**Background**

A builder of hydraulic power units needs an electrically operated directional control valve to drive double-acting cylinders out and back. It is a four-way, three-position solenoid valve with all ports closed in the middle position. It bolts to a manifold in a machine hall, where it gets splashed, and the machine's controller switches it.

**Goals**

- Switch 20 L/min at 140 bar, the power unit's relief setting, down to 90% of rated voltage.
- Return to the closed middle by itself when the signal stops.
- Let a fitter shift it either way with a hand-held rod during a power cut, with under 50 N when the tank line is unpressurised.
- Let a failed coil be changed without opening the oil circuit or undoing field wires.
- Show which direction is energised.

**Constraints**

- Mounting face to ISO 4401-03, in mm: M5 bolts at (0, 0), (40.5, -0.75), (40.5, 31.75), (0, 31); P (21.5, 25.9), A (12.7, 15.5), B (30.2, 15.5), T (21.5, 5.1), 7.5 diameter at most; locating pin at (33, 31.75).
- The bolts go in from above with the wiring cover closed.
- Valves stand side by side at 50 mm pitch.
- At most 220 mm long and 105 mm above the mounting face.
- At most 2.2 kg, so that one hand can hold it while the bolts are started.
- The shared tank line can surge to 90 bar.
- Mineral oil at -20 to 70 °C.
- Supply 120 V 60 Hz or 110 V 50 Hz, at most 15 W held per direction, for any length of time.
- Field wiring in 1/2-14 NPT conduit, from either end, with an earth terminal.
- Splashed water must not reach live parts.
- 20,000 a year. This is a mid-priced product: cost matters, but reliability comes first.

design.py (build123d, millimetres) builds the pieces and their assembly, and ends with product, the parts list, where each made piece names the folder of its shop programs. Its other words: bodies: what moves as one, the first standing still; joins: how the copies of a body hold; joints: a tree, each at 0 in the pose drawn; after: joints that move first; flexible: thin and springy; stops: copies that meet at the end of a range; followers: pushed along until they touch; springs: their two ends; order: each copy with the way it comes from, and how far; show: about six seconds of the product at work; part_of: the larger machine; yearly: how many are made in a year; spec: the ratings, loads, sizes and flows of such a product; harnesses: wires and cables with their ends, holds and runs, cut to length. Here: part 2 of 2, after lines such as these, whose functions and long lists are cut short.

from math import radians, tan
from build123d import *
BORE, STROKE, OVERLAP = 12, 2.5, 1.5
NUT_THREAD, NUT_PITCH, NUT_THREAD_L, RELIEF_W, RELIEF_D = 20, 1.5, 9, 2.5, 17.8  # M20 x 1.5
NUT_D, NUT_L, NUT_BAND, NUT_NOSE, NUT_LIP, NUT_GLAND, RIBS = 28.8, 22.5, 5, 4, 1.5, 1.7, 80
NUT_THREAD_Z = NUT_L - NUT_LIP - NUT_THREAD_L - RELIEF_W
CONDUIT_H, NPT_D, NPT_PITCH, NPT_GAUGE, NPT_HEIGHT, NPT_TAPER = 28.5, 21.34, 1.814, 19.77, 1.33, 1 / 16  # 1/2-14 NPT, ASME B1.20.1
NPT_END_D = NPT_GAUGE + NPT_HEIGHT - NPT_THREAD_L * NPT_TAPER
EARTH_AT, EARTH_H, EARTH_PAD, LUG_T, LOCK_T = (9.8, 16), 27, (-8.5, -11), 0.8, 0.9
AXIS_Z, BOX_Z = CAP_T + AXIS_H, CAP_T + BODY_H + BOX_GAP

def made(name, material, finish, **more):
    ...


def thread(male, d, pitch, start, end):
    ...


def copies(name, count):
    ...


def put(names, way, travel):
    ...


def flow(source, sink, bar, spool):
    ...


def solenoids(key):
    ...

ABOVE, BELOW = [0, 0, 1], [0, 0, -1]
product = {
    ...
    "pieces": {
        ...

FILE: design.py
        **made("Winding", "copper winding", "copper"),
        **made("Yoke", "electrical steel M270-35A", "steel"),
        **made("Coil pin", "brass C260", "tin"),
        **made("Coil casing", "epoxy moulding compound", "black plastic"),
        **made("Coil nut", "PA6-GF30", "black plastic", threads=[thread(False, NUT_THREAD, NUT_PITCH, [0, 0, NUT_THREAD_Z], [0, 0, NUT_L - NUT_LIP])]),
        **made("Box gasket", "rubber NBR", "black rubber"),
        **made("Box", "aluminium A380", "black paint"),
        **made("Board", "FR4", "green"),
        **made("Fork socket", "phosphor bronze", "tin", flexible=True),
        **made("Lid gasket", "rubber NBR", "black rubber"),
        **made("Lid", "aluminium A380", "black paint"),
        **made("Lens", "PC", "clear"),
        **made("Nameplate", "PET", "white plastic"),
        **made("Wiring label", "PET", "white plastic"),
        **made("Shipping cap", "LDPE", "#a8aaa4 plastic", flexible=True),
        "Pole seal": {"bought": "ORING 17.8x2.4", "material": "rubber NBR"},
        "Override seal": {"bought": "ORING 3.1x1.6", "material": "rubber NBR"},
        "Pin seal": {"bought": "ORING 5x2", "material": "rubber NBR"},
        "Nut seal": {"bought": "ORING 22x2", "material": "rubber NBR"},
        "Port seal": {"bought": "ORING 9.25x1.78", "material": "rubber NBR"},
        "Box screw": {"bought": "ISO7045 M4x10"},
        "Board screw": {"bought": "ISO7045 M3x6"},
        "Earth screw": {"bought": "ISO7045 M4x8"},
        "Lid screw": {"bought": "ISO7045 M3x10", "finish": "zinc steel"},
        **{name: {"bought": "spring lock washer M4, DIN 127 B, 4.1 x 7.6 x 0.9", "material": "zinc steel", "finish": "zinc steel", "grams": 0.19}
           for name in ("Box lock washer", "Earth lock washer")},
        "Locating pin": {"bought": "slotted spring pin ISO 8752 3 x 10, heavy duty, 6.32 kN", "material": "spring steel", "finish": "oiled spring steel",
                         "grams": 0.33, "flexible": True},
        "Conduit plug": {"bought": "blanking plug 1/2 NPT, hexagon socket", "material": "PA6", "finish": "black plastic", "grams": 4,
                         "threads": [thread(True, NPT_END_D, NPT_PITCH, [0, 0, -0.3], [0, 0, -8.5])]},
    },
    "bodies": {"frame": ["Body-1"], "spool": ["Spool-1", *copies("Push pin", 2)], **dict(solenoids("bodies"))},  # the pins only abut the spool
    "joins": [*solenoids("joins"), *[[lens, "Lid-1", "glue"] for lens in copies("Lens", 2)], ["Locating pin-1", "Body-1", "press"],
              ["Nameplate-1", "Lid-1", "glue"], ["Wiring label-1", "Box-1", "glue"], ["Shipping cap-1", "Body-1", "press"]],
    "joints": [{"name": "spool", "type": "slide", "on": "frame", "moves": "spool", "at": [0, 0, AXIS_Z], "axis": [1, 0, 0], "range": [-STROKE, STROKE]},
               *solenoids("joints")],
    "followers": solenoids("followers"),
    "stops": solenoids("stops"),
    "springs": solenoids("springs"),
    "harnesses": [*solenoids("harnesses"),
                  {"name": "Earth lead", "after": "Fork socket-4",
                   "ends": {"pad": {"board": "Board-1", "ref": "J5"},
                            "stud": {"on": "Earth screw-1", "by": "ring M4", "at": [*EARTH_AT, BOX_Z + EARTH_H], "out": [-2, -3, 0], "row": ABOVE,
                                     "after": "Earth screw-1"}},
                   "runs": [["pad", 32, "stud"]], "wires": [["PE", "pad.1", "stud.1", "0.75 mm2 green-yellow"]]}],
    "order": [{"put": ["Body-1"]}, put("Locating pin-1", BELOW, 10), put("Spool-1", [1, 0, 0], 65), *solenoids("tube"),
              put("Box gasket-1", ABOVE, 10), put("Box-1", ABOVE, 10), put(copies("Box lock washer", 2), ABOVE, 45), put(copies("Box screw", 2), ABOVE, 55),
              {"group": "board", "steps": [{"put": ["Board-1"]}, put(copies("Fork socket", 4), BELOW, 10)]},
              put("@board", ABOVE, 45), put(copies("Board screw", 2), ABOVE, 40), put("Earth lock washer-1", ABOVE, 20), put("Earth screw-1", ABOVE, 30),
              *solenoids("coil"), put("Conduit plug-1", [1, 0, 0], 15), put("Lid gasket-1", ABOVE, 15),
              {"group": "lid", "steps": [{"put": ["Lid-1"]}, put(copies("Lens", 2), ABOVE, 35), put("Nameplate-1", ABOVE, 10)]},
              put("@lid", ABOVE, 35), put(copies("Lid screw", 4), ABOVE, 20), put("Wiring label-1", [0, 1, 0], 10),
              put(copies("Port seal", 4), BELOW, 10), put("Shipping cap-1", BELOW, 10)],  # in use the cap is off, and a subplate squeezes the seals
    "show": [*solenoids("show"), {"light": True, "seconds": 0.4}, *[{"move": {"spool": to}, "seconds": 0.5} for to in (STROKE, 0, -STROKE, 0)]],
    "spec": {"mates": [["Body-1", "NG6 valve"], ["Box-1", "1/2 NPT"]], "size": [198, 46.5, 96], "grams": 1950, "volts": 120, "watts": 11,
             "flows": [flow("P", "A", 140, STROKE), flow("B", "T", 105, STROKE), flow("P", "B", 140, -STROKE), flow("A", "T", 105, -STROKE)],
             "loads": [{"in": "Body-1", "bar": 140}, *[{"in": tube, "bar": 105} for tube in copies("Core tube", 2)]]},
}
